**Kick-off: bag palletizing robot arm**

Our customers run feed, seed and cement bagging lines. They lift 25 to 50 kg sacks by hand, and want a robot arm with its gripper that stacks them on pallets. They run the machines for years with their own fitters and pay for every repair.

**Work**
- 110 kg at the wrist flange, gripper included, at 2.4 m reach from the turning axis.
- Sacks are paper or woven plastic, loosely filled and often vented: 350 to 550 mm wide, 120 to 180 mm thick, up to 700 mm long. They must stay level.
- 400 sacks an hour, with a quarter turn between pick-up and pallet.
- Sack centres lie 1.35 to 1.85 m from the turning axis. The lowest layer rests 150 mm above the floor, the highest at 1,650 mm.
- Sacks arrive on 60 mm rollers at 85 mm pitch. The gaps are free for 80 mm below the roller tops.

**Site**
- Floor space 1.7 x 1.7 m, M20 anchors in concrete. Complete mass below 1,700 kg, for the plant's fork truck.
- 400 V three-phase from a separate control cabinet; air at 6 bar.
- Abrasive dust all day.
- If power or air fails, neither arm nor sack may drop.
- Tool flange to ISO 9409-1-125-6-M10, so that customers can fit other grippers.
- Bearings and seals in trade sizes. Two fitters change any motor within two hours.

**Business**
- 200 sets a year. Works cost below €45,000, without the cabinet.
- We are a general machine works with a foundry. We can't grind gear teeth, and tooling money for the whole product is €120,000.

## Design

## What the stack asks of the arm

The heaviest sack is 50 kg, so the gripper may weigh 60. At 400 sacks an hour a cycle lasts 9 s.

A claw that opens under a sack sweeps 517 mm below the flange, and the flange hangs 251.5 below the wrist pivot. With 20 mm to spare, the pivot must work from about 940 to 2,440 mm above the floor.

For the floor fixing I take both shoulder drives at peak, 2 x 7,500 N m, plus a third for inertia forces at shoulder height: 20,000 N m.

## Choosing the arm

| Question | Option | Result |
|---|---|---|
| Layout | Gantry over the pallet | Its far legs stand more than 1.85 m from the middle; the floor space ends at 0.85 m |
| | **Jointed arm** | Fits |
| Height | Arm on the floor, shoulder at 742 | The top layer at 1.85 m needs 2,180 mm from shoulder to wrist; the arms give 1,923 |
| | **Shoulder raised by an 830 mm pedestal** | All four corners reached |
| Elbow drive | Motor and reducer at the elbow, 69 kg | 69 x 9.81 x 0.945 = 640 N m more on axis 2, a fifth of its rating |
| | **Crank at the shoulder and a drive rod** | Both heavy drives stay on the frame |
| Level flange | Fifth drive, a copy of the flange's | Must hold (110 + 16) x 9.81 x 0.22 = 272 N m; it is rated for 240 |
| | **Two levelling rods** | Iron and five bearings instead of a motor, reducer and amplifier; this serves the cost aim |
| Grip | Suction | Vented, woven sacks leak |
| | Side clamp | 50 x 9.81 / (2 x 0.3) = 818 N on each side of a loose sack |
| | **Claws under the sack** | The weight lies on steel |

The lower arm is 945 long and the upper arm 1,025. The controller keeps them 25° to 155° apart. At 155° they span 1,923 mm; with 260 at the shoulder and 220 at the wrist, the reach is 2,403.

## Four axes and their drives

| Axis | Need | Available |
|---|---|---|
| 1 waist | Quick quarter turns | 2,520 N m rated, 6,000 peak; reducer 7,840 peak |
| 2 lower arm | Holding, estimated at up to 3,070 N m | 3,130 rated, 7,500 peak |
| 3 upper arm | Payload 110 x 9.81 x 1.025 = 1,106 N m, plus the arm's weight | 3,130 rated, 7,500 peak |
| 4 flange | Sack and gripper, about 10 kg m² | 240 rated: 400°/s in 0.3 s |

Axes 1 to 3 use one type of 5 kW motor, and both shoulder axes one type of reducer, 185:1. That is fewer types to buy and stock. Each large brake holds 36 N m, or 36 x 185 = 6,660 N m at a shoulder axis.

The cables rise through the waist, so its motor stands 195 mm beside the axis. A 24-tooth pinion drives a 132-tooth gear on a hollow 27:1 reducer, 148.5:1 in all. We can't grind the teeth, so they are hobbed and induction hardened. This stage turns 27 times as fast as the arm: its 0.3 mm of backlash at a radius of 165 becomes 0.3 / 165 / 27 x 2,400 = 0.16 mm at full reach.

## Rods that never reach dead centre

The crank is 400 long. At peak torque and 25° between the arms, the drive rod carries 7,500 / (0.4 x sin 25°) = 44 kN. Its weakest section, beside a bearing, has about 1,200 mm², so 37 MPa on average; bending in the eye and fatigue are still to be added.

The front levelling eye stands 300 from its pivot at 140°. The upper rod is then square to its lever in the middle of axis 3's range, and still has 103 mm of lever at both ends. It pulls 197 mm beside the arm's middle plane. One 35 mm shaft therefore runs through both wrist bearings and both ears, and keeps them in line.

Elbow and wrist turn on opposed tapered rollers between seals. Fresh grease pushes the old out past the outer lips, and dust with it.

## A claw that passes between rollers

Each jaw has ten 12 mm tines at the conveyor's pitch of 85. In the 25 mm gaps they have 6.5 mm on each side. A 63 mm cylinder pulls the jaw shut: 1,750 N x 0.0895 m = 157 N m. Half a sack and a press plate, spread evenly along the tines, ask (245 + 160) x 0.087 = 35 N m at rest. A sideways stop at 1.3 g raises this to an estimated 105.

The jaws slide along two slotted beams to suit the sack. Two plates press on it from above.

## Pieces and how they are made

Fifteen patterns share the tooling money, €8,000 each on average. Metal dies would not fit into that.

| Pieces | Material | Process | What it asks |
|---|---|---|---|
| Base, frame, arms, crank, rods, elbow link, wrist housing, gearbox covers | Ductile iron | Sand casting, machined | Draft, cores, 3 mm of stock on faces; walls of 12 in the lower arm and 9 in the upper |
| Motor and board covers, gripper adapter | Aluminium A356 | Sand casting | Few machined faces |
| Pedestal | Steel S235 | Sawn tube and cut plate, welded | Base seats milled after welding |
| Elbow and wrist journals, wrist shaft, rod and levelling pins, stop pin | 42CrMo4 | Turning | The wrist shaft is also ground |
| Tool flange, jaw shafts, torque pin | C45 | Turning | Modest stress |
| Waist gears | 42CrMo4 | Hobbing, hardening | Flanks stay unground |
| Gripper's end and cylinder plates, bearing blocks, bars, levers | Aluminium 6061, 7075 | Laser, sawing, milling | Low mass |
| Beams | Aluminium 6063 | Sawn profile | Slots give the adjustment |
| Tines | Steel S355 | Laser | Flat outline |
| Cable brackets | Steel S235 | Laser, one bend | Zinc plated |

Motors, reducers, bearings, seals, cylinders, valves and the rotary union are bought.

## Cables and air on the move

One harness enters at the base's rear plate. A loose length of 930 mm shares the waist's twist of ±165°. From there the lines for the wrist and gripper run inside both arms and are clamped on each side of waist, shoulder, elbow and wrist. Those for the shoulder motors hang in loops outside. A union with slip rings under the flange passes air and 24 V over its ±300°.

## Building and servicing it

The pedestal is welded first. The arm is built on a stand that is open from below: base, waist reducer and frame, then crank and lower arm, shoulder reducers and motors, upper arm, elbow link, drive rod, wrist, levelling rods and harness. It is lifted onto the pedestal, and the gripper goes on last.

Every motor sits outside, on a pilot with four screws and two plugs. With a shoulder motor its brake comes away too, so the arm must be propped and the gearbox drained first. An 8 mm gauge pin then resets the axis.

## Check against the brief

| Target | Verdict |
|---|---|
| 2.4 m reach | Met: 2,403 mm |
| 110 kg | To be tested. Axis 2 has only 2% in hand on its estimated holding torque, before acceleration. Its mean torque over the cycle must be worked out; above 3,130 N m it needs a larger drive |
| Sack sizes | Sizes met: jaws 316 to 606 apart, about 107 to 192 thick; tines span 777. Under a sack 550 wide, 235 mm stay open between the tips, so its sag is to be tested |
| Level sacks | Met by the two parallel linkages: rods as long as the arms, 945 and 1,025 |
| Layers at 150 and 1,650 | Met: the corners need axis 2 from -9° to 73° (range -40° to 85°) and axis 3 from 1° to 89° (-20° to 120°). Sacks drop about 80 mm, and up to 260 where the claw must open above a neighbour already laid; this takes axis 3 to -10° |
| 400 an hour | To be tested. With an estimated 1,270 kg m² about the waist, a quarter turn takes 1.2 s; two turns and two jaw strokes leave 5.7 s. The lifting moves and the motors' heating are yet to be calculated |
| Conveyor gaps | Met: tines dip 57 mm below the sack, and 80 are free |
| Floor space, M20 | Floor space met: about 1.3 x 1.47 m of 1.7 x 1.7. The four rear anchors lie 0.986 m from the front edge: 5.1 kN each, to be compared with the chosen anchor's rating |
| Below 1,700 kg | Met on an estimate of 1,485 |
| 400 V, 6 bar | Met: 400 V motors; at 6 bar a jaw has 157 N m for the 105 asked |
| Power or air loss | Spring brakes hold 6,660 N m against 3,070, and check valves the jaws; leakage to be tested |
| Dust | To be tested |
| Years of service | Not shown: bearing life must be worked out |
| ISO flange | Met: 80 mm pilot; six M10 and a 10 mm pin on a 125 circle |
| Trade bearings and seals | Bearings met. Some seals at elbow and wrist, such as 35 x 55 x 6, are narrower than the usual width, so their supply is still to be checked. Motors and reducers are made to our order, so customers need a spare |
| Motor change | To be tested |
| Cost, tooling | Not costed. Shared drives, rods and sand castings serve them; both need pricing before release |

Trade-offs I accept, except the first and third, which stay open:
- A gripper heavier than 60 kg comes straight off the sack. Ours is estimated at 60: it must be weighed, and lightened if over.
- The last 5° at each end of axis 3 need axis 2 to move along.
- At full acceleration there, the wrist bearings may tilt by an estimated 5 to 6 minutes of arc, more than tapered rollers like. The controller must cap acceleration there, or the shaft must be stiffer.
- The waist's stop pin bends in a crash and is replaced.
- The first castings need ultrasound at their thick places: the lower arm's front wall, far leg and buffer pads, the frame's waist ring and the upper arm's far wrist ear.

design.py (build123d, millimetres) builds the pieces and their assembly, and ends with product, the parts list, where each made piece names the folder of its shop programs. Its other words: bodies: what moves as one, the first standing still; joins: how the copies of a body hold; joints: a tree, each at 0 in the pose drawn; stops: copies that meet at the end of a range; loops: pins that close a linkage; couples: gears, screws, belts and cables; order: each copy with the way it comes from, and how far; show: about six seconds of the product at work; stands: false if it is held, hung or bolted down; mounted: what a wall, door or bench holds; yearly: how many are made in a year; spec: the ratings, loads, sizes and flows of such a product; drives: what moves each axis; tools: tool points with their payload; harnesses: wires and cables with their ends, holds and runs, cut to length. Part 1 of 5:

FILE: design.py
"""Four-axis bag palletizing robot, 110 kg at 2.4 m, with a claw gripper, on a welded pedestal."""
from collections import namedtuple
from functools import cache
from math import acos, asin, atan2, cos, degrees, dist, hypot, pi, radians, sin, tan

from build123d import *


# Links are drawn in side view: x along the link, y across it, z along the pivots toward the near side.
# ---- Axes and pose
PEDESTAL_H = 830
SHOULDER_OUT, SHOULDER_UP = 260, 742.5
LOWER_L, UPPER_L, CRANK_L = 945, 1025, 400
FLANGE_OUT, FLANGE_DOWN = 220, 251.5
REAR_LINK_L, REAR_LINK_ANGLE = 310, 27
FRONT_LINK_L, FRONT_LINK_ANGLE = 300, 140
AXIS_2, AXIS_3, JAW_OPEN = 25, 33.5, 54
AXIS_2_RANGE, AXIS_3_RANGE, OVERRUN = (-40, 85), (-20, 120), 2
# Mastering: a gauge pin passes two reamed holes with axes 1 and 3 at 0 and axis 2 at 60; set in the tool flange's rim, it touches the torque pin
GAUGE_D, MASTER_1_R, MASTER_2_R, MASTER_2_POSE, MASTER_3_AT = 8, 264, 196, 60, (203, -50)

# ---- Shop sizes
STOCK = 3
LEAD_IN, EDGE_BREAK = 0.8, 0.4
PLAY, WIDE_PLAY, TIGHT = 0.04, 0.06, 0.04  # on the diameter: slip fits, large spigots, press fits
FITS = {"F7": 0.08, "H7": 0, "N7": -0.02, "P7": -0.04}  # how far a bore is cut from its nominal size
DOWEL, SMALL_DOWEL, DOWEL_FLOAT = (10, 24), (6, 16), 1  # a dowel floats so far each way in its slot
CIRCLIPS = {62: (65, 2), 80: (83.5, 2.5)}  # DIN 472, by bore: the groove's diameter, the ring's thickness
PITCH = {3: 0.5, 4: 0.7, 5: 0.8, 6: 1, 8: 1.25, 10: 1.5, 12: 1.75, 16: 2, 20: 2.5, 24: 3}
CLEAR = {3: 3.4, 4: 4.5, 5: 5.5, 6: 6.6, 8: 9, 10: 11, 12: 13.5, 16: 17.5, 20: 22, 24: 26}
POINT_ANGLE = 118
O_CORD, O_DEPTH, O_GROOVE = 3, 2.5, 4

# ---- Pedestal
LEG, LEG_WALL, LEG_AT = 120, 8, 340
BEAM, BEAM_WALL, OUTRIGGER_L = 100, 6, 320
FOOT_T, GUSSET_T, CAP_T = 12, 12, 5
GUSSET_L, GUSSET_H = 250, 300
TOP_W, TOP_T, MOUNT_W, MOUNT_T, TOP_HOLE = 840, 20, 780, 40, 520
SEAT_R, SEAT_D, SEAT_DEPTH = 380, 184, 2  # the four seats of the base, milled level after welding
LEG_TOP = PEDESTAL_H + SEAT_DEPTH - MOUNT_T - TOP_T
LEG_OUT, LEG_IN = LEG_AT + LEG / 2, LEG_AT - LEG / 2
DUCT_W, DUCT_D, DUCT_WALL = 140, 80, 4
DUCT_AT = (LEG_OUT + DUCT_W / 2, LEG_AT - 10)
BOX_W, BOX_D, BOX_H, BOX_Z, BOX_SCREWS = 110, 75, 200, 545, 160
GLAND_X, GLAND_Z, STRIP_TOP, STRIP_Z, STRIP_FOOT, STRIP_SCREWS = 18, 35, 20, 12, 3, [(-41, 0), (41, 0)]

# ---- Base and waist; heights from the base's underside
DRUM_R, DRUM_Z, DRUM_TOP, DRUM_WALL = 336, 14, 175, 20
FOOT_OUT, FOOT_TOP = 360, 45
ANCHOR_CIRCLE, ANCHOR_SPREAD, GUIDE_AT = 740, 9, 300
COLLAR_R, COLLAR_TOP = 200, 226
DECK_Z, CARRIER_Z, CARRIER_D, CARRIER_CIRCLE = 135, 160, 330, 270
REAR_X, REAR_Z, PLATE_W, PLATE_H, PLATE_T, SOCKET_FLANGE_T = 410, 92, 230, 140, 5, 5.6
CASE_LIP_Z, FRAME_Z, CASE_CIRCLE, CHAMBER_D = 277, 290, 410, 350
RING_R, RING_TOP, TURRET_R, TURRET_TOP, SEAT_Z = 238, 335, 205, 402, 367
MODULE, PINION_TEETH, GEAR_TEETH, BACKLASH = 2.5, 24, 132, 0.15
GEAR_Z, GEAR_W, INPUT_D, INPUT_BORE, GEAR_CIRCLE = 304, 20, 156, 118, 138
MOTOR_1_R, MOTOR_1_ANGLE = MODULE * (PINION_TEETH + GEAR_TEETH) / 2, -60
TUBE_D, TUBE_BORE, TUBE_LAND, TUBE_SEAT, TUBE_SEAT_L, TUBE_SEAL_Z = 110, 100, 113, 122, 20, 168
STOP_R, STOP_D, STOP_TOP, STOP_L = 280, 44, 335, 138
STOP_SOCKET, STOP_BOSS_R = 70, 46
DRAIN_ANGLE, DRAIN_Z, FILL_ANGLE, FILL_Z = 190, 202, -93, 310
LEVEL_SLOPE, TOP_PLUG_R, TOP_PLUG_ANGLE = 12, 145, 20  # the level plug's passage rises inward, so that the oil covers three quarters of the teeth

# ---- Shoulder; z from the middle plane
CHEEK_IN, CHEEK_OUT, CHEEK_R, CHEEK_FOOT, FLOOR_Y, EAR_TOP = 152, 245, 186, -345, -322, 208
OUTPUT_Z, HUB_Z, OUTPUT_D, OUTPUT_CIRCLE, OUTPUT_SEAL = 144, 148, 240, 186, 222
CASE_D, CASE_FLANGE_D, CASE_SEAT_Z = 276, 325, 215
COVER_Z, COVER_T, COVER_D, COVER_CIRCLE, MOTOR_Z = 246, 26, 348, 300, 305
HUB_BEARING, HUB_FLOAT, LEG_Z = (140, 210, 33), 1.5, -96  # the reducers locate both hubs, so the outer ring floats in its seat
DAMPER_L, DAMPER_W, DAMPER_H, DAMPER_SOLE, DAMPER_Z, POST_Z = 50, 30, 24, 3, 134, 119  # end stops of axes 2 and 3
POST_R, POST_ANGLE, POST_HALF, CRANK_STOP_X, CRANK_EDGES = 180, 330, 20, 198, (-101, 4)
WINDOW_AT, WINDOW_W, WINDOW_H = (40, -258), 190, 116
BAY_WALL, GROMMET_AT, GROMMET_D, GROMMET_BORE = 14, (88, -256), 44, 19
LID_H, LID_WALL, BOARD_Z, BOARD_T = 40, 5, 27, 1.6
LID_SCREWS = [(-104, -218), (168, -218), (-76, -320), (168, -320)]
SMB_AT, SMB_W, SMB_H = (40, -236), 180, 66
CELL_AT, CELL_PEGS = (28, 14), [(2.75, 6), (49.2, -6)]  # the AA cell's holder
BRAKE_AT, BRAKE_W, BRAKE_H, BUTTON_PITCH = (10, -296), 124, 40, 24
BUTTON_D, BUTTON_PINS, PLUNGER_D, PLUNGER_TOP = 12, 5.08, 6, 19.5
BOOT_D, BOOT_H, BOOT_FLANGE, BOOT_SEAT = 8, 8, (14, 2), (15, 1.6)  # a rubber boot over each button closes the bay
BOARD_EDGE, GUARD_L, GUARD_W, GUARD_H = 5, 142, 50, 12

# ---- Arms
LOWER_HALF, LOWER_WALL, FORK_IN, FORK_OUT = 115, 12, 80, 125
ROOT_START, ROOT_END, ROOT_HALF, ROOM_END = 610, 720, 75, 730  # the lower arm's walls thicken gradually into the fork's ears
UPPER_HALF, UPPER_WALL, ELBOW_HALF, NOSE_HALF = 58, 9, 76, 62
ELBOW_BEARING, ELBOW_SEAL, LINK_BEARING = (55, 90, 23), (70, 90, 8), (70, 110, 30)
JOURNAL_D, JOURNAL_WELL, TIE_Z, RING_NUT = 70, 48, 104, (70, 92, 14)
ELBOW_SEAT_Z = ELBOW_HALF - ELBOW_SEAL[2] - 1 - ELBOW_BEARING[2]
INNER_SEAL, INNER_SEAL_Z, SPACER_D, SPACER_HALF, COLLAR_D = (50, 80, 8), 33, 42, 31, 82
SPIGOT_D, SPIGOT_L = 30, 6  # the elbow's journals reach into the spacer
LIP_LEAD_IN = 2  # the outer seals of elbow and wrist have their lips outward, so that spent grease can lift them
CLEVIS_IN, CLEVIS_OUT, ROD_HALF, ROD_PIN_D = 27, 64, 22, 48
ROD_BEARING = (40, 80, 28)
LUG_NEAR, LUG_FAR, LEVEL_Z, LEVEL_HALF = -135, -177, -203, 22
LEVEL_BEARING, LEVEL_NUT, LEVEL_SEAT = (30, 62, 24), (30, 45, 9), 18
LINK_SEAT_Z, LINK_COVER_D, LINK_COVER_CIRCLE = -142, 140, 126
WRIST_BEARING, WRIST_SEAL, WRIST_JOURNAL_D, SHIM_T = (35, 62, 18), (45, 62, 7), 45, 1
WRIST_SEAT_Z = NOSE_HALF - WRIST_SEAL[2] - 1 - WRIST_BEARING[2]
WRIST_INNER_SEAL, WRIST_INNER_Z, WRIST_NUT = (35, 55, 6), 29.5, (30, 45, 9)
SHAFT_HEAD_D, SHAFT_HEAD_T, GREASE_WAY, GREASE_PORT, FLUSH_NIPPLE_L = 42, 5, 8, 2.5, 6  # the wrist's shaft
EAR_IN, EAR_OUT, EAR_SEAT_Z, EAR_CAP_D, JOURNAL_CIRCLE = 66, 125, 102, 80, 62
JOURNAL_TOP = EAR_SEAT_Z + SHIM_T + 6
MOTOR_4_Y, TORQUE_SEAT_Y, CASE_4_Y, OUTPUT_4_Y = -128, -162, -187, -221
CASE_4_D, CASE_4_CIRCLE, OUTPUT_4_D, OUTPUT_4_CIRCLE = 150, 170, 120, 100
DECK_4_R, DECK_4_BORE = 118, 70
FILL_4_Y, DRAIN_4_BOSS, TAPER_THREAD, TAPER_PLUG_L = -147, 4, (10, 1), 8  # the wrist's gearbox is filled up to a plug behind the deck, and drained through the tool flange's bore
TOOL_D, TOOL_CIRCLE, TOOL_PILOT, TOOL_DOWEL_ANGLE = 160, 125, 80, 30  # ISO 9409-1-125-6-M10

# ---- Cable clamps: bore, height of the bore above the foot
TRUNK_CLAMP, ARM_CLAMP, TOOL_CLAMP, CLAMP_SCREWS = (24, 59), (17, 34), (14, 18), 38
LOWER_CLAMP_X, UPPER_CLAMPS = 500, [(-254, 106, 4), (-731, 52, 9)]
BRACKET_T, BRACKET_W, BRACKET_X, WAIST_CLAMP_H, SHOULDER_CLAMP_H = 3, 56, 21, 42, 112
HOSE_CLAMP_AT, HOSE_BRACKET_T = (-276, 215), 6

# ---- Motors; stack: the stator's bore, outside, start and end; wall: where the brake begins; draw: the screw that holds a gear on the shaft;
# sockets: place and thread of the power socket and of the resolver socket
Motor = namedtuple("Motor", "flats corner length cover block pilot circle screw shaft reach key stack bearing wall draw sockets")
LARGE = Motor(175, 36, 257, 38, 62, 114.3, 200, 12, 32, 58, 10, (92, 154, 45, 150), (35, 72, 17), 194, (10, 100), ((-14, 23), (19, 12)))
SMALL = Motor(124, 24, 146, 38, 13, 110, 145, 8, 19, 35, 6, (62, 108, 30, 74), (20, 47, 14), 105, (6, 55), ((-12, 17), (14, 12)))
MOTOR_COVER_SUNK, COVER_WASHER_T = 8, 0.6

# ---- Cycloidal reducers, from the output face; races: where the main bearings begin
Reducer = namedtuple("Reducer", "output length bore races race_w crank_r crank_d pins pin_d")
WAIST_RV = Reducer(CARRIER_D, 128, INPUT_D + 0.1, (72, 112), 13, 122, 34, 54, 10)
SHOULDER_RV = Reducer(OUTPUT_D, 106, 51, (22, 84), 18, 56, 32, 40, 10)
WRIST_RV = Reducer(OUTPUT_4_D, 65, 33, (14, 50), 12, 33, 16, 28, 5)

# ---- Gripper; z from the tool flange
SWIVEL_H, SWIVEL_D, TORQUE_PIN_R, STATOR_PORTS = 44, 180, 136, [(-113, 101), (-113, 121)]
RAIL_L, RAIL_W, RAIL_H, RAIL_Y, RAIL_TOP, END_T = 880, 45, 90, 100, -88, 15
RAIL_UNDER, SLOT_LIP = RAIL_TOP - RAIL_H, 4
ADAPTER_L, ADAPTER_SCREW_X, ADAPTER_UNDER = 430, 165, -64
JAW_X, JAW_Z, JAW_SHAFT, JAW_BEARING = 197, -222, 25, (25, 47, 12)
BLOCK_T, BLOCK_SCREWS, BLOCK_FOOT = 36, 86, 14
LEVER_Y, LEVER_T, HUB_R, JAW_KEY = 170, 20, 46, (8, 7, 18)
TINES, TINE_PITCH, TINE_T, TINE_W = 10, 85, 12, 18
BAR_W, BAR_T, BAR_L, BAR_AT = 30, 10, 790, (-97, -205)
HORN_L, HORN_ANGLE, ANCHOR, CYLINDER_PLATE_T = 91, 85, (235, 111.5), 15  # from the jaw's shaft
JAW_BORE, ROD_EYE, REAR_PIVOT, SHOULDER_L, SHOULDER_SUNK = 63, (12, 16), (16, 40), 20, 3.6  # eyes: bore, width
PRESS_T, PRESS_TOP, PRESS_UNDER, PRESS_STROKE, PAD_T = 49, -92, -250, 100, 3
CHECK_VALVE_H, PILOT_H, PILOT_OUT, G_EIGHTH = 22, 5, 14, (9.7, 0.907)
SACK_Z = -385
VALVE_X, VALVE_L, VALVE_H = -292, 208, 76

X, Y, Z = (1, 0, 0), (0, 1, 0), (0, 0, 1)
BACK_X, BACK_Y, BACK_Z = (-1, 0, 0), (0, -1, 0), (0, 0, -1)
BOTH = (1, -1)
STANDING = (Align.CENTER, Align.CENTER, Align.MIN)


# ======== Sketching aids
def polar(r, angle, centre=(0, 0)):
    return centre[0] + r * cos(radians(angle)), centre[1] + r * sin(radians(angle))


def ring_of(count, circle, start=0, centre=(0, 0)):
    return [polar(circle / 2, start + 360 * k / count, centre) for k in range(count)]


def corners_of(w, h, centre=(0, 0)):
    return [(centre[0] + i * w / 2, centre[1] + j * h / 2) for i in BOTH for j in BOTH]


def spot(place, x=0, y=0, z=0):
    """Where a point of a placed piece lies."""
    return tuple(round(v, 4) + 0 for v in (place * Pos(x, y, z)).position)


def way(place, direction=Z):
    """Where a direction of a placed piece points."""
    return tuple(round(v, 7) + 0 for v in (place * Pos(*direction)).position - place.position)


Eye = namedtuple("Eye", "x y r")


def outline(*nodes):
    """A face bounded anticlockwise by corners (x, y), rounded corners (x, y, radius) and Eyes, which it wraps."""
    wraps = [n.r if isinstance(n, Eye) else 0 for n in nodes]
    headings = []
    for k, a in enumerate(nodes):
        j = (k + 1) % len(nodes)
        b = nodes[j]
        headings.append(atan2(b[1] - a[1], b[0] - a[0]) - asin((wraps[j] - wraps[k]) / dist(a[:2], b[:2])))
    unit = lambda angle: Vector(cos(angle), sin(angle))
    bends = []
    for k, n in enumerate(nodes):
        here, come, go = Vector(n[0], n[1]), headings[k - 1], headings[k]
        if isinstance(n, Eye):
            turn = (go - come) % (2 * pi)
            bends.append([here + unit(come - pi / 2 + turn * t) * n.r for t in (0, 0.5, 1)])
        elif len(n) == 3:
            turn = (go - come + pi) % (2 * pi) - pi
            r = n[2] if turn > 0 else -n[2]
            centre = here - unit(come) * r * tan(turn / 2) + unit(come + pi / 2) * r
            bends.append([centre + unit(come - pi / 2 + turn * t) * r for t in (0, 0.5, 1)])
        else:
            bends.append([here])
    edges = []
    for k, bend in enumerate(bends):
        edges.append(Edge.make_line(bends[k - 1][-1], bend[0]))
        if len(bend) == 3:
            edges.append(Edge.make_three_point_arc(*bend))
    return Face(Wire(edges))


def disc(r, centre=(0, 0)):
    return Face(Wire.make_circle(r, Plane((*centre, 0))))


def oblong(w, h, r, centre=(0, 0)):
    return outline(*[(centre[0] + i * w / 2, centre[1] + j * h / 2, r) for i, j in ((1, -1), (1, 1), (-1, 1), (-1, -1))])


def slot(a, b, width):
    return outline(Eye(*a, width / 2), Eye(*b, width / 2))


def slab(face, z0, z1, draft=0, edge=0, at=Location()):
    """The face raised from z0 to z1, narrowing by the draft, with its far edge rounded."""
    with BuildPart(mode=Mode.PRIVATE) as p:
        extrude(Pos(0, 0, z0) * face, abs(z1 - z0), dir=(0, 0, z1 - z0))
        if draft:
            walls = [f for f in p.faces() if abs(f.normal_at().Z) < 0.5]
            add(p.solid().draft(walls, Plane((0, 0, z0), z_dir=(0, 0, z1 - z0)), draft), mode=Mode.REPLACE)
        if edge:
            fillet(p.faces().sort_by(Axis.Z)[-1 if z1 > z0 else 0].edges(), edge)
    return p.solid().moved(at)


def cushion(face, z0, z1, draft=2, edge=0, parting=0):
    """A cast body between z0 and z1, drafted both ways from its parting."""
    return slab(face, parting, z0, draft, edge).fuse(slab(face, parting, z1, draft, edge)).solid()


def rod(d, z0, z1, centre=(0, 0), at=Location()):
    return Solid.make_cylinder(d / 2, abs(z1 - z0), Plane((*centre, min(z0, z1)))).moved(at)


def chamfered(profile):
    """The points of a turned profile; a third number breaks that corner."""
    points = []
    for k, p in enumerate(profile):
        for q in (profile[k - 1], profile[(k + 1) % len(profile)]) if len(p) == 3 else (p,):
            t = p[2] / dist(p[:2], q[:2]) if len(p) == 3 else 0
            points.append((p[0] + (q[0] - p[0]) * t, p[1] + (q[1] - p[1]) * t))
    return points


def half_section(profile):
    """The face that is revolved about z, from (radius, z) corners."""
    return Face(Wire.make_polygon([(r, 0, z) for r, z in chamfered(profile)]))


def gear_face(teeth):
    """Involute spur teeth of 20 degrees, with a tooth on +x."""
    pitch_r = MODULE * teeth / 2
    base_r, root_r, tip_r = pitch_r * cos(radians(20)), pitch_r - 1.25 * MODULE, pitch_r + MODULE
    involute = lambda r: tan(acos(base_r / r)) - acos(base_r / r)
    half = lambda r: degrees((pi * MODULE / 2 - BACKLASH) / (2 * pitch_r) + involute(pitch_r) - involute(max(r, base_r)))
    start_r, edges = max(base_r, root_r), []
    for k in range(teeth):
        mid, step = 360 * k / teeth, 360 / teeth
        for side in BOTH:
            flank = lambda r: polar(r, mid + side * half(r))
            edges.append(Edge.make_three_point_arc(flank(start_r), flank(pitch_r), flank(tip_r)))
            if start_r > root_r:
                edges.append(Edge.make_line(flank(root_r), flank(start_r)))
        edges.append(Edge.make_line(polar(tip_r, mid - half(tip_r)), polar(tip_r, mid + half(tip_r))))
        edges.append(Edge.make_line(polar(root_r, mid + half(root_r)), polar(root_r, mid + step - half(root_r))))
    return Face(Wire(edges))


# ======== Machined features. Each lies on a face at "at", whose outward normal is "out".
Cut = namedtuple("Cut", "kind at out d depth hole pitch fit along", defaults=(0, 0, "H7", None))


def faced(at, out, d, hole=0, high=STOCK):
    """A round face, cut down by "high"."""
    return Cut("face", at, out, d, high, hole)


def flat(at, out, w, h, angle=0, high=STOCK):
    """An oblong face, cut down by "high"."""
    return Cut("flat", at, out, (w, h, angle), high)


def sunk(at, out, d, depth, hole=0):
    """A round recess or clearance bore."""
    return Cut("recess", at, out, d, depth, hole)


def bored(at, out, d, depth, hole=0, fit="H7"):
    """A seat with a lead-in. Above 100 across it is finished with an end mill"""
    return Cut("bore", at, out, d + FITS[fit], depth, hole, fit=fit)


def grooved(at, out, bore):
    """A circlip's groove, from the bearing's face outward."""
    d, thickness = CIRCLIPS[bore]
    return Cut("groove", at, out, d, thickness + 0.15, bore)


def drilled(at, out, d, depth):
    return Cut("drill", at, out, d, depth)


def reamed(at, out, d, depth):
    return Cut("ream", at, out, d, depth)


def dowelled(place, point, out, size=DOWEL):
    """A slot that points at the axis of the place: the pilot there centres the flange, and the dowel only clocks it."""
    return Cut("slot", spot(place, *point), out, size[0] + PLAY / 2, size[1] / 2 + 1, along=way(place, point))


def slot_face(cut):
    return Plane(cut.at, cut.along, cut.out) * slot((-DOWEL_FLOAT, 0), (DOWEL_FLOAT, 0), cut.d)


def spot_faced(place, d):
    """The seat for a screw's head, on a boss."""
    return Cut("spot", spot(place), way(place), d, STOCK)


def tapped(at, out, m, depth, fine=0):
    return Cut("tap", at, out, m, depth, pitch=fine or PITCH[m])


def tooling_holes(points, out, depth):
    """Through holes by which a piece is screwed to the machine's table."""
    return [drilled(point, out, CLEAR[8], depth) for point in points]


def pilot_hole(cut):
    """Diameter and full depth of the drilling for a hole."""
    if cut.kind == "tap":
        return round(cut.d - cut.pitch, 1), cut.depth + 3 * cut.pitch
    return (cut.d - 0.2, cut.depth + 0.6) if cut.kind == "ream" else (cut.d, cut.depth)


def across(out):
    """The x axis of a face."""
    return Y if abs(out[0]) > 0.9 else X


def cutter_room(cut):
    """What a feature takes away."""
    if cut.kind == "flat":
        w, h, angle = cut.d
        return slab(oblong(w, h, 10), 0, cut.depth + 1, at=Location(Plane(cut.at, across(cut.out), cut.out)) * Rot(0, 0, angle))
    if cut.kind == "slot":
        return Solid.extrude(slot_face(cut), Vector(cut.out) * -cut.depth)
    r = cut.d / 2
    if cut.kind in ("face", "spot"):
        profile = [(0, 0), (r, 0), (r, cut.depth + 1), (0, cut.depth + 1)]
    elif cut.kind == "groove":
        profile = [(0, 0), (r, 0), (r, cut.depth), (0, cut.depth)]
    elif cut.kind == "recess":
        profile = [(0, -cut.depth), (r, -cut.depth), (r, 1), (0, 1)]
    elif cut.kind == "bore":
        profile = [(0, -cut.depth), (r, -cut.depth), (r, -LEAD_IN), (r + LEAD_IN, 0), (0, 0)]
    else:
        d, depth = pilot_hole(cut)
        full = depth if cut.kind == "ream" else cut.depth
        step = [(d / 2, -full), (r, -full)] if d < cut.d else []
        profile = [(0, -depth - d / 2 / tan(radians(POINT_ANGLE / 2))), (d / 2, -depth), *step, (r, 2), (0, 2)]
    return Solid.revolve(half_section(profile), 360, Axis.Z).moved(Location(Plane(cut.at, z_dir=cut.out)))


def machine(cuts):
    add([cutter_room(cut) for cut in cuts], mode=Mode.SUBTRACT)


# A casting as poured: its outer body with machining stock, and the cores that hollow it.
Casting = namedtuple("Casting", "body cores")


def poured(casting):
    add(casting.body)
    for core in casting.cores:
        add(core, mode=Mode.SUBTRACT)


def blend(part, radius):
    """Rounds the root of the feature that was added last."""
    fillet(part.edges(Select.NEW), radius)


REAR_EYE, FRONT_EYE = polar(REAR_LINK_L, REAR_LINK_ANGLE), polar(FRONT_LINK_L, FRONT_LINK_ANGLE)
UPRIGHT = Rot(-90, 0, 0)  # an upright axis in a side view
OVER = Rot(0, 180, 0)
SIDES = (Location(), OVER)
WAIST_IN_FRAME = Pos(SHOULDER_OUT, -SHOULDER_UP) * UPRIGHT
MOTOR_1_SEAT = Rot(0, 0, MOTOR_1_ANGLE) * Pos(MOTOR_1_R, 0, SEAT_Z)
AXIS_4_IN_WRIST = Pos(-FLANGE_OUT, 0) * UPRIGHT
PAIR = [(0, s * CLAMP_SCREWS / 2) for s in BOTH]
# One dowel clocks each flange of each reducer
CARRIER_DOWEL, CASE_DOWEL = (CARRIER_CIRCLE / 2, 0), polar(CASE_CIRCLE / 2, MOTOR_1_ANGLE + 168.75)
OUTPUT_DOWEL, CHEEK_DOWEL = (OUTPUT_CIRCLE / 2, 0), (0, COVER_CIRCLE / 2)
OUTPUT_4_DOWEL, CASE_4_DOWEL = polar(OUTPUT_4_CIRCLE / 2, 15), polar(CASE_4_CIRCLE / 2, 15)


# ======== Base
DIAGONALS = (45, 135, 225, 315)
ANCHORS = [polar(ANCHOR_CIRCLE / 2, a + s * ANCHOR_SPREAD) for a in DIAGONALS for s in BOTH]
GUIDES = [(-GUIDE_AT, s * GUIDE_AT) for s in BOTH]
CARRIER_SCREWS = ring_of(12, CARRIER_CIRCLE, 15)
PLATE_SCREWS = corners_of(PLATE_W - 22, PLATE_H - 24)
PLATE_IN_BASE = Location(Plane((REAR_X, 0, REAR_Z), Y, X))
BASE_BRACKET = Pos(275, 0, DECK_Z) * OVER
EARTH_STUD, EARTH_SEAT_D, EARTH_WASHER_T = BASE_BRACKET * Pos(22, 0), 18, 0.7
DRAIN = Location(Plane((*polar(COLLAR_R + 8, DRAIN_ANGLE), DRAIN_Z), z_dir=polar(1, DRAIN_ANGLE)))


@cache
def base_casting():
    sole = DRUM_Z
    with BuildPart() as p:
        add(slab(disc(DRUM_R), sole, DRUM_TOP, 3, 14))
        add(slab(oblong(260, 270, 12, (REAR_X + 7 - 130, 0)), sole, DRUM_TOP - 4, 1.5, 6))  # connector housing
        split(bisect_by=Plane.YZ.offset(REAR_X), keep=Keep.BOTTOM)
        for angle in DIAGONALS:
            turn = Rot(0, 0, angle)
            for s in BOTH:  # ribs beside the foot
                rib = slab(oblong(150, 34, 13, (322, s * 112)), sole, DRUM_TOP + 3, 2, 5)
                add((rib & slab(outline((200, 0), (398, 0), (396, FOOT_TOP), (335, 170, 30), (290, 190), (200, 190)), -200, 200, at=Rot(90, 0, 0))).moved(turn))
            add(slab(oblong(200, 200, 16, (403, 0)), DRUM_TOP + 10, FOOT_TOP - 5, 2, at=turn), mode=Mode.SUBTRACT)
            foot = outline((FOOT_OUT + 2, 186, 14), (FOOT_OUT + 2, FOOT_OUT + 2, 24), (186, FOOT_OUT + 2, 14), (104, 280), (280, 104))
            add(slab(foot, sole, FOOT_TOP, 3, 6, at=Rot(0, 0, angle - 45)))
        add(slab(outline((-232, -88, 22), (-232, 88, 22), (-380, 118, 22), (-380, -118, 22)), DRUM_TOP + 10, 56, 4, 10), mode=Mode.SUBTRACT)  # front pocket
        for angle in (45, 78, 102, 135, 225, 258, 282, 315):  # shallow pockets between the top ribs
            add(slab(outline((222, -30, 10), (288, -42, 10), (288, 42, 10), (222, 30, 10)), DRUM_TOP + 5, DRUM_TOP - 8, 15, at=Rot(0, 0, angle)), mode=Mode.SUBTRACT)
        add(slab(disc(COLLAR_R + 2), DRUM_TOP - 5, COLLAR_TOP, 2))
        blend(p, 6)
        add(slab(oblong(30, 40, 8, (COLLAR_R - 7, 0)), DRUM_TOP - 5, COLLAR_TOP - 3, 1, at=Rot(0, 0, DRAIN_ANGLE)))
        add(slab(oblong(66, 72, 10, (STOP_R, 0)), DRUM_TOP - 10, COLLAR_TOP, 3, 5))  # stop lug
        add([slab(disc(CARRIER_D / 2 + 8), COLLAR_TOP, DRUM_TOP, 2), slab(disc(CARRIER_D / 2 - STOCK), DRUM_TOP + 1, CARRIER_Z + STOCK, 2)], mode=Mode.SUBTRACT)  # well for the reducer
        add(slab(disc(51), CARRIER_Z + 10, DECK_Z - 10, 1.5), mode=Mode.SUBTRACT)
        add([slab(oblong(22, 60, 5, (0, s * (DRUM_R - 10))), sole - 1, sole + 8, 15) for s in BOTH], mode=Mode.SUBTRACT)  # drain notches
        for angle in DIAGONALS:  # pads under the feet
            add(slab(outline(Eye(365, -58, 28), Eye(hypot(GUIDE_AT, GUIDE_AT), 0, 24), Eye(365, 58, 28)), sole, -STOCK, 3, at=Rot(0, 0, angle)))
    hollow = slab(disc(DRUM_R - DRUM_WALL), sole, DRUM_TOP - 24, 3, 12)
    hollow -= [slab(oblong(140, 250, 20, (355, 0)), DRUM_TOP, 0, 2, at=Rot(0, 0, a)) for a in DIAGONALS]
    hollow -= slab(oblong(200, 236, 30, (-314, 0)), DRUM_TOP, 0, 3)
    hollow -= [slab(oblong(180, 22, 8, (262, 0)), DRUM_TOP, 50, 1.5, at=Rot(0, 0, a)) for a in (45, 90, 135, 225, 270, 315)]  # ribs
    hollow -= slab(disc(COLLAR_R - 6), DRUM_TOP, DECK_Z - STOCK, 5)  # the deck runs on under the collar, and feeds it
    hollow -= slab(oblong(60, 76, 12, (spot(BASE_BRACKET)[0], 0)), DRUM_TOP, DECK_Z, 3)
    tunnel = slab(oblong(176, 84, 14), -160, 30, at=PLATE_IN_BASE * Pos(0, -2))
    return Casting(p.part, [hollow, tunnel])


LEVELLING_HOLES = [tapped((*polar(470, a), FOOT_TOP), Z, 16, 36) for a in DIAGONALS]
GUIDE_HOLES = [reamed((*g, FOOT_TOP), Z, 20, FOOT_TOP + STOCK) for g in corners_of(2 * GUIDE_AT, 2 * GUIDE_AT)]
BASE_CUTS = [
    *[faced((*polar(SEAT_R, a), 0), BACK_Z, SEAT_D) for a in DIAGONALS],
    faced((0, 0, DECK_Z), BACK_Z, 304, 98),
    faced((0, 0, CARRIER_Z), Z, CARRIER_D - 8, 98),
    bored((0, 0, DRUM_TOP), Z, CARRIER_D, DRUM_TOP - CARRIER_Z, CARRIER_D - 10),
    bored((0, 0, CARRIER_Z), Z, TUBE_SEAT, TUBE_SEAT_L, 98),
    *[sunk((*a, FOOT_TOP), Z, 48, 2) for a in ANCHORS],
    *[drilled((*a, FOOT_TOP - 2), Z, CLEAR[24], FOOT_TOP) for a in ANCHORS],
    *[drilled((*c, DECK_Z), BACK_Z, CLEAR[16], 26) for c in CARRIER_SCREWS],
    *GUIDE_HOLES, *LEVELLING_HOLES, dowelled(Pos(0, 0, CARRIER_Z), CARRIER_DOWEL, Z), reamed((MASTER_1_R, 0, COLLAR_TOP), Z, GAUGE_D, 16),
    *[tapped((*polar(304, a), DRUM_TOP - 20), (*polar(1, a), 0), 12, 18) for a in DIAGONALS],  # for the transport shoes
    *[tapped(spot(Rot(0, 0, a), 285, s * 112, DRUM_TOP + 3), Z, 10, 14) for a in DIAGONALS for s in BOTH],
    *[tapped(spot(PLATE_IN_BASE, *s), X, 6, 14) for s in PLATE_SCREWS],
    *[tapped(spot(BASE_BRACKET, *s), BACK_Z, 6, 14) for s in PAIR], tapped(spot(EARTH_STUD), BACK_Z, 6, 14),
    drilled(spot(DRAIN), way(DRAIN), CLEAR[16], 40),
]


def make_base():
    with BuildPart() as p:
        poured(base_casting())
        machine(BASE_CUTS)
    return p.part


# ======== Turning frame
CASE_SCREWS = ring_of(16, CASE_CIRCLE, MOTOR_1_ANGLE)[1:]
COVER_SCREWS = ring_of(16, COVER_CIRCLE, 11.25)
FILL = Location(Plane((*polar(RING_R + 4, FILL_ANGLE), FILL_Z), z_dir=polar(1, FILL_ANGLE)))
WAIST_BRACKET = Rot(0, 0, 40) * Pos(80, 0, TURRET_TOP) * Rot(0, 0, 180)
SHOULDER_BRACKET = Pos(-30, FLOOR_Y, -30) * UPRIGHT * Rot(0, 0, -90)
LEVEL_PASSAGE = Location(Plane(spot(FILL, z=-8), z_dir=(*polar(1, FILL_ANGLE), -tan(radians(LEVEL_SLOPE)))))
TOP_PLUG = Pos(*polar(TOP_PLUG_R, TOP_PLUG_ANGLE), TURRET_TOP - 2)
# Two dogs on the lower arm meet the dampers of a post on the near cheek; the crank's two edges meet those on the floor and on the far ear.
ARM_STOPS, CRANK_STOPS = ([Rot(0, 0, zero + low - OVERRUN), Rot(0, 0, zero + high + OVERRUN)] for zero, (low, high) in ((90, AXIS_2_RANGE), (0, AXIS_3_RANGE)))
ARM_POST = Rot(0, 0, POST_ANGLE) * Pos(POST_R, 0)
FLOOR_POST, EAR_POST = (stop * Pos(CRANK_STOP_X, edge - s * DAMPER_H) for stop, edge, s in zip(CRANK_STOPS, CRANK_EDGES, BOTH))
DAMPERS = [post * Location(Plane((0, s * half, z), X, (0, s, 0))) for posts, half, z in (((ARM_POST, ARM_POST), POST_HALF, DAMPER_Z), ((FLOOR_POST, EAR_POST), 0, -DAMPER_Z))
           for post, s in zip(posts, BOTH)]


def motor_screws(motor):
    return ring_of(4, motor.circle, 45)


@cache
def frame_casting():
    waist, seat = WAIST_IN_FRAME, WAIST_IN_FRAME * MOTOR_1_SEAT
    with BuildPart() as p:
        add(slab(disc(RING_R), FRAME_Z - STOCK, RING_TOP, 1, 8, at=waist))
        add(slab(disc(TURRET_R), RING_TOP - 5, TURRET_TOP, 2, 10, at=waist))
        blend(p, 8)
        add(slab(oblong(290, 40, 10, (40, FLOOR_Y - 20)), -CHEEK_IN - 20, CHEEK_IN + 20))  # floor
        nose = outline((-STOP_R - 72, -50, 25), (-150, -150), (-150, 150), (-STOP_R - 72, 50, 25))
        add(slab(nose, TURRET_TOP - 12, STOP_TOP + 2, 8, 8, at=waist))
        add(slab(outline((-STOP_R, -64, 8), (-208, -98, 12), (-208, 98, 12), (-STOP_R, 64, 8)), STOP_TOP + 1, TURRET_TOP - 8, 2, 5, at=waist), mode=Mode.SUBTRACT)
        add([rod(2 * STOP_BOSS_R, STOP_TOP + 2, TURRET_TOP - 6, (-STOP_R, 0), waist), rod(72, STOP_TOP - STOCK, STOP_TOP + 3, (-STOP_R, 0), waist)])
        add(rod(STOP_D - 2 * STOCK, STOP_TOP - 5, STOP_TOP + STOP_SOCKET - STOCK, (-STOP_R, 0), waist), mode=Mode.SUBTRACT)
        cheek = outline((-105, CHEEK_FOOT, 18), (197, CHEEK_FOOT, 18), Eye(0, 0, CHEEK_R))
        ear = outline((-148, -175), (0, 0), (52, 160), (14, EAR_TOP + STOCK, 12), (-72, EAR_TOP + STOCK, 12), (-96, 166, 25), Eye(-173, 120, 40), (-194, -20, 400))
        for s in BOTH:
            add(slab(cheek, s * CHEEK_IN, s * CHEEK_OUT, 1.5, 6))
            add(slab(disc(COVER_D / 2 + 1), s * (CHEEK_OUT - 1), s * (CHEEK_OUT + STOCK), 3))
            add(slab(ear, s * CHEEK_IN, s * (CHEEK_IN + 30), 3, 6))
        w = DAMPER_L / 2 + 3
        add(slab(oblong(2 * w, 2 * POST_HALF, 3), POST_Z, CHEEK_IN + 5, at=ARM_POST))
        add(slab(oblong(2 * w, 33, 3, (0, 16.5)), -POST_Z, -CHEEK_IN - 22, at=EAR_POST))
        add(slab(outline((60, FLOOR_Y - 5), (165, FLOOR_Y - 5), (*spot(FLOOR_POST, w)[:2], 3), (*spot(FLOOR_POST, -w)[:2], 3)), 9 - POST_Z, -CHEEK_IN - 1))
        lug = outline((185, -250), (232, -40, 300), Eye(*REAR_EYE, 50), (60, 150))
        add(slab(lug, -CHEEK_IN, LUG_FAR + 2, 3, 5))
        add(slab(outline((215, 30, 8), (252, 95, 8), (140, 135, 8)), -CHEEK_IN + 1, -CHEEK_IN - 9, 15), mode=Mode.SUBTRACT)
        add(cushion(disc(36, REAR_EYE), LUG_FAR - STOCK, LUG_NEAR, 3, parting=-CHEEK_IN))
        add(slab(oblong(220, 196, 12, (14, 0)), STOCK, 60, at=seat), mode=Mode.SUBTRACT)  # bay for the waist motor
        add(slab(oblong(184, 184, 14), STOCK, -24, 2, 6, at=seat))
        add(slab(disc(48), -20, FRAME_Z - STOCK - SEAT_Z, 1, at=seat))
        add(rod(38, -12, 0, at=waist * FILL))
        add(slab(outline((RING_R - 10, -24), Eye(MASTER_1_R, 0, 12), (RING_R - 10, 24)), FRAME_Z + 4, FRAME_Z + 24, 2, at=waist))  # mastering ear
        chamber = slab(disc(CHAMBER_D / 2 - STOCK), FRAME_Z - 5, TURRET_TOP - 28, 2, 10, at=waist)
        add(chamber - slab(oblong(236, 236, 20), -37, 60, at=seat), mode=Mode.SUBTRACT)
        add(rod(118, FRAME_Z, TURRET_TOP + 5, at=waist), mode=Mode.SUBTRACT)
        add(rod(72, GEAR_Z - 4 - SEAT_Z, 10, at=seat), mode=Mode.SUBTRACT)  # the pinion's pocket ends above the O-ring
        for s in BOTH:
            add(rod(CASE_D - 2 * STOCK, s * (CHEEK_IN - 5), s * CHEEK_OUT), mode=Mode.SUBTRACT)
            add(slab(disc(CASE_FLANGE_D / 2 - 1), s * (CHEEK_OUT + STOCK + 1), s * (CASE_SEAT_Z + STOCK), 2), mode=Mode.SUBTRACT)
            add(slab(disc(19, (-173, 120)), s * (CHEEK_IN + 31), s * (CHEEK_IN - 1), 3), mode=Mode.SUBTRACT)  # lifting eye
            pocket = outline((-84, -318, 16), (172, -318, 16), (168, -100, 12), (82, -178, 150), (-70, -178, 150), (-128, -140, 8))
            add(slab(pocket, CHEEK_IN + BAY_WALL if s > 0 else 1 - CHEEK_IN, s * (CHEEK_OUT - 23), 1.5, 5), mode=Mode.SUBTRACT)
        add(slab(oblong(WINDOW_W, WINDOW_H, 16, WINDOW_AT), CHEEK_OUT + 1, CHEEK_OUT - 25, 1.5), mode=Mode.SUBTRACT)  # closed bay for the boards
        add(rod(GROMMET_D, CHEEK_IN - 1, CHEEK_IN + BAY_WALL + 1, GROMMET_AT), mode=Mode.SUBTRACT)
    return Casting(p.part, [])


EAR_HOLES = [*[drilled((-52, 191, s * (CHEEK_IN + 30)), (0, 0, s), CLEAR[8], 31) for s in BOTH], *tooling_holes([(*hole, LUG_FAR + 2) for hole in ((208, 10), (206, -30), (203, -70), (185, 160), (145, 154))], BACK_Z, 26)]
EAR_FLATS = [flat((-29, EAR_TOP, s * (CHEEK_IN + 15)), Y, 110, 44) for s in BOTH]  # it stands on these while its ring is faced
FLOOR_DRAINS = tooling_holes([(x, FLOOR_Y, s * 112) for x in (-75, -45) for s in BOTH], Y, 41)


def frame_cuts():
    waist, seat = WAIST_IN_FRAME, WAIST_IN_FRAME * MOTOR_1_SEAT
    cuts = [
        *EAR_HOLES, *EAR_FLATS, *FLOOR_DRAINS,
        faced(spot(waist, z=FRAME_Z), BACK_Y, 2 * RING_R + 14, CHAMBER_D - 12),
        bored(spot(waist, z=FRAME_Z), BACK_Y, CHAMBER_D, 8, CHAMBER_D - 10),
        faced(spot(waist, -STOP_R, 0, STOP_TOP), BACK_Y, 76, STOP_D - 8),
        bored(spot(waist, -STOP_R, 0, STOP_TOP), BACK_Y, STOP_D, STOP_SOCKET, STOP_D - 8),
        sunk(spot(waist * TOP_PLUG, z=2), Y, 30, 2),
        flat(spot(seat), Y, 188, 188, MOTOR_1_ANGLE),
        bored(spot(seat), Y, LARGE.pilot, 11, 70),
        bored(spot(waist, z=TURRET_TOP), Y, 130, 12, 116),
        faced((*REAR_EYE, LUG_FAR), BACK_Z, 76),
        bored((*REAR_EYE, LUG_FAR), BACK_Z, LEVEL_BEARING[0], LUG_NEAR - LUG_FAR + 1),
        drilled((SHOULDER_OUT - STOP_R, FLOOR_Y, 0), Y, CLEAR[10], 20),
        *[tapped(spot(pad), way(pad), 6, 15) for pad in DAMPERS],
        reamed(spot(waist, MASTER_1_R, 0, FRAME_Z + 24), Y, GAUGE_D, 21), reamed((0, MASTER_2_R, CHEEK_IN + 30), Z, GAUGE_D, 31), reamed((*MASTER_3_AT, LUG_FAR + 2), BACK_Z, GAUGE_D, 24),
        dowelled(waist * Pos(0, 0, FRAME_Z), CASE_DOWEL, BACK_Y),
        *[tapped(spot(waist, *s, FRAME_Z), BACK_Y, 12, 26) for s in CASE_SCREWS],
        *[tapped(spot(seat, *s), Y, 12, 22) for s in motor_screws(LARGE)],
        *[tapped(spot(place, *s), Y, 6, 14) for place in (waist * WAIST_BRACKET, SHOULDER_BRACKET) for s in PAIR],
        *[tapped((*s, CHEEK_OUT), Z, 6, 16) for s in LID_SCREWS],
        tapped(spot(waist * FILL), way(waist * FILL), 16, 16, 1.5), drilled(spot(waist * LEVEL_PASSAGE), way(waist * LEVEL_PASSAGE), 8, 66),
        tapped(spot(waist * TOP_PLUG), Y, 16, 30, 1.5),
    ]
    for s in BOTH:
        out = (0, 0, s)
        cuts += [faced((0, 0, s * CHEEK_OUT), out, COVER_D + 6, CASE_FLANGE_D - 6),
                 sunk((0, 0, s * CHEEK_OUT), out, CASE_FLANGE_D + 3, CHEEK_OUT - CASE_SEAT_Z - STOCK, CASE_FLANGE_D - 6),
                 faced((0, 0, s * CASE_SEAT_Z), out, CASE_FLANGE_D + 3, CASE_D - 8),
                 bored((0, 0, s * CASE_SEAT_Z), out, CASE_D, CASE_SEAT_Z - CHEEK_IN + 1, CASE_D - 8), dowelled(Pos(0, 0, s * CASE_SEAT_Z), CHEEK_DOWEL, out),
                 *[tapped((*c, s * CASE_SEAT_Z), out, 12, 27) for c in COVER_SCREWS]]
    return cuts


def make_frame():
    with BuildPart() as p:
        poured(frame_casting())
        machine(frame_cuts())
    return p.part


# ======== Gearbox cover, from its underside
COVER_H, COVER_ROOM = MOTOR_Z - COVER_Z, 24
COVER_PLUGS = [(0, -103), (0, 103)]


@cache
def gearbox_cover_casting():
    with BuildPart() as p:
        add(slab(disc(COVER_D / 2), -STOCK, COVER_T, 3, 5))
        add(slab(disc(128), COVER_T - 2, COVER_H + STOCK, 6))
        blend(p, 6)
        add(slab(disc(115), -STOCK - 1, COVER_ROOM, 3, 2), mode=Mode.SUBTRACT)
        add(slab(disc(55), COVER_ROOM - 1, COVER_H + STOCK + 1, 2), mode=Mode.SUBTRACT)
    return Casting(p.part, [])


COVER_HOLES = [drilled((*s, COVER_T), Z, CLEAR[12], COVER_T + STOCK + 1) for s in COVER_SCREWS]

COVER_COUNTERBORES = [sunk((*s, COVER_T), Z, 20, 13, CLEAR[12]) for s in COVER_SCREWS]
MOTOR_HOLES = [tapped((*s, COVER_H), Z, 12, 21) for s in motor_screws(LARGE)]  # blind, to keep the oil in
PLUG_HOLES = [tapped((*s, COVER_H), Z, 16, COVER_H - COVER_ROOM + 3, 1.5) for s in COVER_PLUGS]
GEARBOX_COVER_CUTS = [
    faced((0, 0, 0), BACK_Z, COVER_D + 4, 224), bored((0, 0, 0), BACK_Z, CASE_D, 9, 226),
    faced((0, 0, COVER_H), Z, 256, 104), bored((0, 0, COVER_H), Z, LARGE.pilot, 11, 106),
    *COVER_HOLES, *MOTOR_HOLES, *PLUG_HOLES,
]


def make_gearbox_cover():
    with BuildPart() as p:
        poured(gearbox_cover_casting())
        machine(GEARBOX_COVER_CUTS + COVER_COUNTERBORES)
    return p.part


# ======== Lower arm; +y is its front
OUTPUT_SCREWS = [polar(OUTPUT_CIRCLE / 2, post + a) for post in (60, 180, 300) for a in (-18, 0, 18)]
LOWER_BACK = -44
LOWER_CLAMP = Location(Plane((LOWER_CLAMP_X, LOWER_BACK + 22, 0), X, Y))
# The tail meets the upper buffer with the arms 157 degrees apart, and the crank the lower one at 23.
PAD_NEAR, PAD_FAR = -28, -66
LOWER_BUFFERS = [Location(Plane((x, y, (PAD_NEAR + PAD_FAR) / 2), X, BACK_Y)) for x, y in ((575, -78), (360, -86))]
ALONG_Y = Rot(90, 0, 0)  # a plan view (x, z) of a link
LOWER_EARTH = Location(Plane((610, -16, -48), X, (0, 1, -1)))  # it looks out of the far window


@cache
def lower_arm_casting():
    with BuildPart() as p:
        side = outline(Eye(0, 0, 138), (137, LOWER_BACK - 4, 14), (620, LOWER_BACK, 2500), Eye(LOWER_L, 0, 76), (590, 140, 1600))
        add(cushion(side, -LOWER_HALF, LOWER_HALF, 4, 14))
        add(cushion(outline((60, 120), (760, 90), (760, 111), (590, 141.5, 1600), (60, 139.7)), -2, 2, 10))  # seam
        add(slab(disc(159), -LOWER_HALF - 5, LEG_Z + 6, 3), mode=Mode.SUBTRACT)  # room for the crank
        add(slab(disc(150), -48, LEG_Z - STOCK, 2))
        add(slab(disc(92), LEG_Z - STOCK - 1, -12, 2), mode=Mode.SUBTRACT)
        add(slab(disc(140), 100, HUB_Z, 2))
        for s, stop in zip(BOTH, ARM_STOPS):  # dogs
            face = POST_HALF + DAMPER_H
            dog = [(-70, s * face), (DAMPER_L / 2, s * face, 4), (20, s * (face + 30), 12), (-100, s * (face + 56))]
            add(slab(outline(*dog[::s]), 104, HUB_Z - 1, at=stop.inverse() * ARM_POST))
        for s in BOTH:
            add(slab(disc(66, (LOWER_L, 0)), s * 95, s * (FORK_OUT + STOCK), 3))
        add(slab(disc(26, (LOWER_L + 22, -72)), FORK_IN, 106, 3, 5))  # calibration lug
        for x, y, _ in map(spot, LOWER_BUFFERS):
            add(slab(outline((x - 58, LOWER_BACK + 8), (x - 38, y, 8), (x + 38, y, 8), (x + 58, LOWER_BACK + 8)), PAD_NEAR, PAD_FAR, 0, 2))
        add(slab(oblong(34, 66, 8), -10, -27, 8, at=LOWER_CLAMP))
        add(slab(outline((748, -40), (756, -70, 6), (806, -74, 6), (816, -40)), FORK_IN, 104, 3, 4))  # lifting pad
        for s in BOTH:
            window = outline((450, 10, 20), (656, 0, 20), (658, 62, 20), (451, 78, 20))
            add(slab(window, s * (LOWER_HALF + 1), s * FORK_IN, 5), mode=Mode.SUBTRACT)
    inside = outline((20, LOWER_BACK + LOWER_WALL - 4, 20), (ROOM_END, LOWER_BACK + LOWER_WALL, 10), (ROOM_END, 74, 10), (540, 140 - LOWER_WALL, 400), (20, 138 - LOWER_WALL, 20))
    plan = outline((0, -40), (120, -40, 40), (200, LOWER_WALL - LOWER_HALF, 60), (ROOT_START, LOWER_WALL - LOWER_HALF, 100), (ROOT_END, -ROOT_HALF, 5),
                   (ROOT_END, ROOT_HALF, 5), (ROOT_START, LOWER_HALF - LOWER_WALL, 100), (200, LOWER_HALF - LOWER_WALL, 60), (140, 94, 60), (0, 94))
    room = (cushion(inside, -110, 110, 4) & slab(plan, -200, 200, at=ALONG_Y)) - [slab(oblong(40, 72, 8), -20, 0, 10, at=LOWER_CLAMP), slab(disc(17), -40, STOCK, 12, at=LOWER_EARTH)]
    arch = cushion(oblong(400, 380, 20, (10, 0)), -60, 110) & slab(outline((-200, -48), (80, -48, 64), (80, 100, 64), (-200, 100)), -200, 200, at=ALONG_Y)
    fork = cushion(oblong(460, 300, 20, (840, 15)), -90, 90) & slab(outline((635, -FORK_IN, 70), (1100, -FORK_IN), (1100, FORK_IN), (635, FORK_IN, 70)), -200, 200, at=ALONG_Y)
    return Casting(p.part, [room, arch, fork])


def output_seat(side):
    """The pilot, dowel slot and tapped holes for a shoulder reducer's carrier."""
    out = (0, 0, side)
    return [bored((0, 0, side * HUB_Z), out, OUTPUT_D, HUB_Z - OUTPUT_Z), dowelled(Pos(0, 0, side * OUTPUT_Z), OUTPUT_DOWEL, out),
            *[tapped((*s, side * OUTPUT_Z), out, 16, 28) for s in OUTPUT_SCREWS]]


LOWER_LUG_HOLES = [drilled((LOWER_L + 25, -82, 106), Z, 11, 27), *tooling_holes([(x, -68, PAD_FAR) for x in (338, 382)], BACK_Z, PAD_NEAR - PAD_FAR + 1)]
FORK_BORES = [bored((LOWER_L, 0, s * FORK_OUT), (0, 0, s), JOURNAL_D, FORK_OUT - FORK_IN + 1) for s in BOTH]
LOWER_ARM_CUTS = [
    *output_seat(1),
    *[faced((LOWER_L, 0, s * FORK_OUT), (0, 0, s), 136) for s in BOTH],
    *FORK_BORES,
    faced((0, 0, LEG_Z), BACK_Z, 304, 176), sunk((0, 0, LEG_Z), BACK_Z, 192, 50, 176), bored((0, 0, LEG_Z), BACK_Z, HUB_BEARING[1], HUB_BEARING[2] + HUB_FLOAT, 192, "F7"),
    *[drilled(spot(LOWER_CLAMP, *s, -27), BACK_Y, CLEAR[6], 28) for s in PAIR],
    *[tapped(spot(pad), BACK_Y, 8, 16) for pad in LOWER_BUFFERS],
    spot_faced(LOWER_EARTH, EARTH_SEAT_D), tapped(spot(LOWER_EARTH), way(LOWER_EARTH), 6, 13), reamed((*polar(MASTER_2_R, -MASTER_2_POSE), HUB_Z - 1), Z, GAUGE_D, 20),
    *LOWER_LUG_HOLES,
]


def make_lower_arm():
    with BuildPart() as p:
        poured(lower_arm_casting())
        machine(LOWER_ARM_CUTS)
    return p.part


# ======== Crank
CLEVIS_BORES = [bored((CRANK_L, 0, s * (CLEVIS_OUT - 5)), (0, 0, s), ROD_PIN_D, CLEVIS_OUT - CLEVIS_IN - 4) for s in BOTH]


def clevis_cuts():
    """The two ears that hold a drive rod pin."""
    return [*[sunk((CRANK_L, 0, s * CLEVIS_OUT), (0, 0, s), 57, 5) for s in BOTH], *CLEVIS_BORES]


@cache
def crank_casting():
    with BuildPart() as p:
        side = outline((55, -136), (125, -104, 120), (268, -104, 60), Eye(CRANK_L, 0, 54), (290, 6, 80), (55, 6))
        add(slab(side, 0, CLEVIS_OUT, 2, 7))
        add(slab(side, 0, -146, 1.5))
        plan = outline((40, -144), (232, -144, 40), (335, -CLEVIS_OUT, 40), (470, -CLEVIS_OUT), (470, 80), (286, 80), (158, -50, 20), (158, -101, 15), (40, -101))
        add(slab(plan, -200, 200, at=ALONG_Y), mode=Mode.INTERSECT)
        add(slab(disc(150), -100, -HUB_Z, 2))
        add(slab(outline((100, -10), (226, -10), (226, CRANK_EDGES[1], 3), (156, CRANK_EDGES[1], 30), (134, 62)), -101, -143))  # the pad for the damper blends into the hub
        add(slab(outline((180, -88, 8), (262, -88, 20), (312, -50, 10), (312, 42, 10), (274, 42, 10), (180, -52, 10)), 105, 55, 3, 6, at=ALONG_Y), mode=Mode.SUBTRACT)  # pocket
        add(slab(disc(82), -102, LEG_Z + STOCK, 2))
        add(slab(disc(HUB_BEARING[0] / 2 + STOCK + 1), LEG_Z, LEG_Z + HUB_BEARING[2], 1.5))
        add(slab(disc(50), LEG_Z + HUB_BEARING[2] + 1, -120, 3, 8), mode=Mode.SUBTRACT)
    gap = cushion(outline((335, -130, 10), (500, -130, 10), (500, 100, 10), (255, 100, 10), (255, -8, 10), (335, -35, 30)), -CLEVIS_IN, CLEVIS_IN)
    return Casting(p.part, [gap])


CRANK_HOLES = [*tooling_holes([(*c, -100) for c in ring_of(3, 276, 60)], Z, 49), *[drilled((345, -30, s * CLEVIS_OUT), (0, 0, s), CLEAR[8], 38) for s in BOTH]]
CRANK_CUTS = [*output_seat(-1), *clevis_cuts(), *CRANK_HOLES, reamed((*MASTER_3_AT, -144), BACK_Z, GAUGE_D, 12)]


def make_crank():
    with BuildPart() as p:
        poured(crank_casting())
        r, top = (HUB_BEARING[0] + TIGHT) / 2, LEG_Z + HUB_BEARING[2]
        revolve(half_section([(r, LEG_Z), (r + 20, LEG_Z), (r + 20, top + 1), (r - LEAD_IN - 1, top + 1), (r, top - LEAD_IN)]), Axis.Z, mode=Mode.SUBTRACT)  # bearing journal
        machine(CRANK_CUTS)
    return p.part


# ======== Upper arm; the elbow is its origin, the tail lies along +x
UPPER_BOSSES = [(83, 101), (28, 100), (-322, 118), (-319, 76), (-796, 60), (-795, 20)]
UPPER_WINDOWS = [((-182, 109), (-23, 118), 46), ((-674, 57), (-594, 68), 43), ((-922, 21), (-850, 32), 37)]
UPPER_CLAMP_SEATS = [Pos(x, y, UPPER_HALF - UPPER_WALL) * Rot(0, 0, slope) * OVER for x, y, slope in UPPER_CLAMPS]
TAIL_BUFFER = Location(Plane((280, 92, 0), X, Y))
UPPER_EARTH = Location(Plane((-610, 24, -14), X, Y))  # under the top window
ELBOW_NIPPLES = [Location(Plane((0, -69, s * (ELBOW_SEAT_Z - 1.5)), X, BACK_Y)) for s in BOTH]


@cache
def upper_arm_casting():
    with BuildPart() as p:
        beam = outline(Eye(-UPPER_L, 0, 58), (-830, -17, 500), (-400, 16, 4000), (255, 24, 22), (255, 84, 30), (112, 194, 200), (-400, 163, 4000), (-800, 114, 900))
        add(cushion(beam, -UPPER_HALF, UPPER_HALF, 4, 15))
        tail = outline((-250, 22, 6), (-84, 2, 40), Eye(0, 0, 70), (84, 8, 20), (322, 2, 30), Eye(CRANK_L, 0, 62), (315, 84, 150), (200, 86, 300), (20, 76, 300), (-250, 40, 6))
        add(cushion(tail, -CLEVIS_OUT, CLEVIS_OUT, 1.5, 4))
        add(cushion(oblong(72, 30, 5, (280, 77.5)), -26, 26, 1, 3))  # pad for the buffer
        for s in BOTH:
            add(slab(disc(62), s * 50, s * (ELBOW_HALF + STOCK), 3))
            add(slab(disc(46, (-UPPER_L, 0)), s * 45, s * (NOSE_HALF + STOCK), 3))
            add([slab(disc(16, boss), s * (UPPER_HALF - 2), s * (UPPER_HALF + 5), 15) for boss in UPPER_BOSSES])
            add(slab(oblong(80, 14, 4), s * (UPPER_HALF - 1), s * (UPPER_HALF + 2), 20, at=Pos(-78, 150) * Rot(0, 0, 4)))  # pad above the window
            add([slab(slot(*window), s * (UPPER_HALF + 1), s * 42, 5) for window in UPPER_WINDOWS], mode=Mode.SUBTRACT)
            add([slab(oblong(w, 38, 13, (x, 48)), s * (CLEVIS_OUT + 1), s * 34, 6, 5) for x, w in ((162, 104), (276, 74))], mode=Mode.SUBTRACT)
    inside = outline((-950, -31, 12), (-830, -8, 400), (-400, 25, 4000), (-130, 28, 30), (-60, 84, 40), (228, 84, 12), (109, 185, 191), (-400, 154, 4000), (-799, 105, 800), (-950, 65, 12))
    room = cushion(inside, UPPER_WALL - UPPER_HALF, UPPER_HALF - UPPER_WALL, 4, 6) - slab(disc(14), -20, 0, 8, at=UPPER_EARTH)
    elbow_way = cushion(outline((-215, -110, 10), (95, -110, 10), (95, 0, 20), (60, 100, 20), (-215, 100, 10)), -30, 30, 2, 8)
    wrist_way = cushion(outline((-1120, -100, 10), (-985, -100, 10), (-985, -30, 10), (-900, -12, 10), (-900, 68, 10), (-945, 62, 10), (-945, 120, 10), (-1120, 120, 10)), -27, 27, 2, 8)
    top_windows = [slab(slot((a, 0), (b, 0), 52), -y0, -y1, at=ALONG_Y) & cushion(oblong(300, y1 - y0, 10, ((a + b) / 2, (y0 + y1) / 2 - 1)), -40, 40)
                   for a, b, y0, y1 in ((-700, -590, 90, 190), (125, 175, 110, 230))]
    gap = cushion(outline((250, -110, 10), (500, -110, 10), (500, 110, 10), (335, 110, 10), (335, 35, 30), (250, -5, 10)), -CLEVIS_IN, CLEVIS_IN)
    return Casting(p.part, [room, elbow_way, wrist_way, *top_windows, gap])


def upper_arm_cuts():
    cuts = clevis_cuts()
    for s in BOTH:
        out = (0, 0, s)
        elbow, wrist = (0, 0, s * ELBOW_HALF), (-UPPER_L, 0, s * NOSE_HALF)
        cuts += [faced(elbow, out, 128), sunk(elbow, out, 72, 48), bored(elbow, out, ELBOW_BEARING[1], ELBOW_HALF - ELBOW_SEAT_Z, 72, "P7"),
                 bored((0, 0, s * ELBOW_SEAT_Z), out, INNER_SEAL[1], ELBOW_SEAT_Z - INNER_SEAL_Z, 72),
                 faced(wrist, out, 96), sunk(wrist, out, 48, 37), bored(wrist, out, WRIST_BEARING[1], NOSE_HALF - WRIST_SEAT_Z, 48, "P7"),
                 bored((-UPPER_L, 0, s * WRIST_SEAT_Z), out, WRIST_INNER_SEAL[1], WRIST_SEAT_Z - WRIST_INNER_Z, 48),
                 *[tapped((*boss, s * (UPPER_HALF + 5)), out, 10, 18) for boss in UPPER_BOSSES]]
    return cuts + [*[drilled(spot(seat, *s, -UPPER_WALL), Z, CLEAR[6], UPPER_WALL + 1) for seat in UPPER_CLAMP_SEATS for s in PAIR], tapped(spot(TAIL_BUFFER), Y, 8, 16),
                   *[cut for seat in ELBOW_NIPPLES for cut in (tapped(spot(seat), BACK_Y, 6, 8), drilled(spot(seat), BACK_Y, 2.5, 30))], tapped(spot(UPPER_EARTH), Y, 6, 13)]


def make_upper_arm():
    with BuildPart() as p:
        poured(upper_arm_casting())
        machine(upper_arm_cuts())
    return p.part


# ======== Rods; each lies along x from its first eye
def straight_rod(length, eye, waist, belly):
    edge = [(85, waist, 120), (length / 2, belly, 3000), (length - 85, waist, 120)]
    return outline(Eye(0, 0, eye), *[(x, -y, r) for x, y, r in edge], Eye(length, 0, eye), *edge[::-1])


def vise_pads(*centres):
    """Small flats by which a rod is held while its eyes are bored"""
    return [slab(oblong(20, 8, 2, centre), -9, 9) for centre in centres]
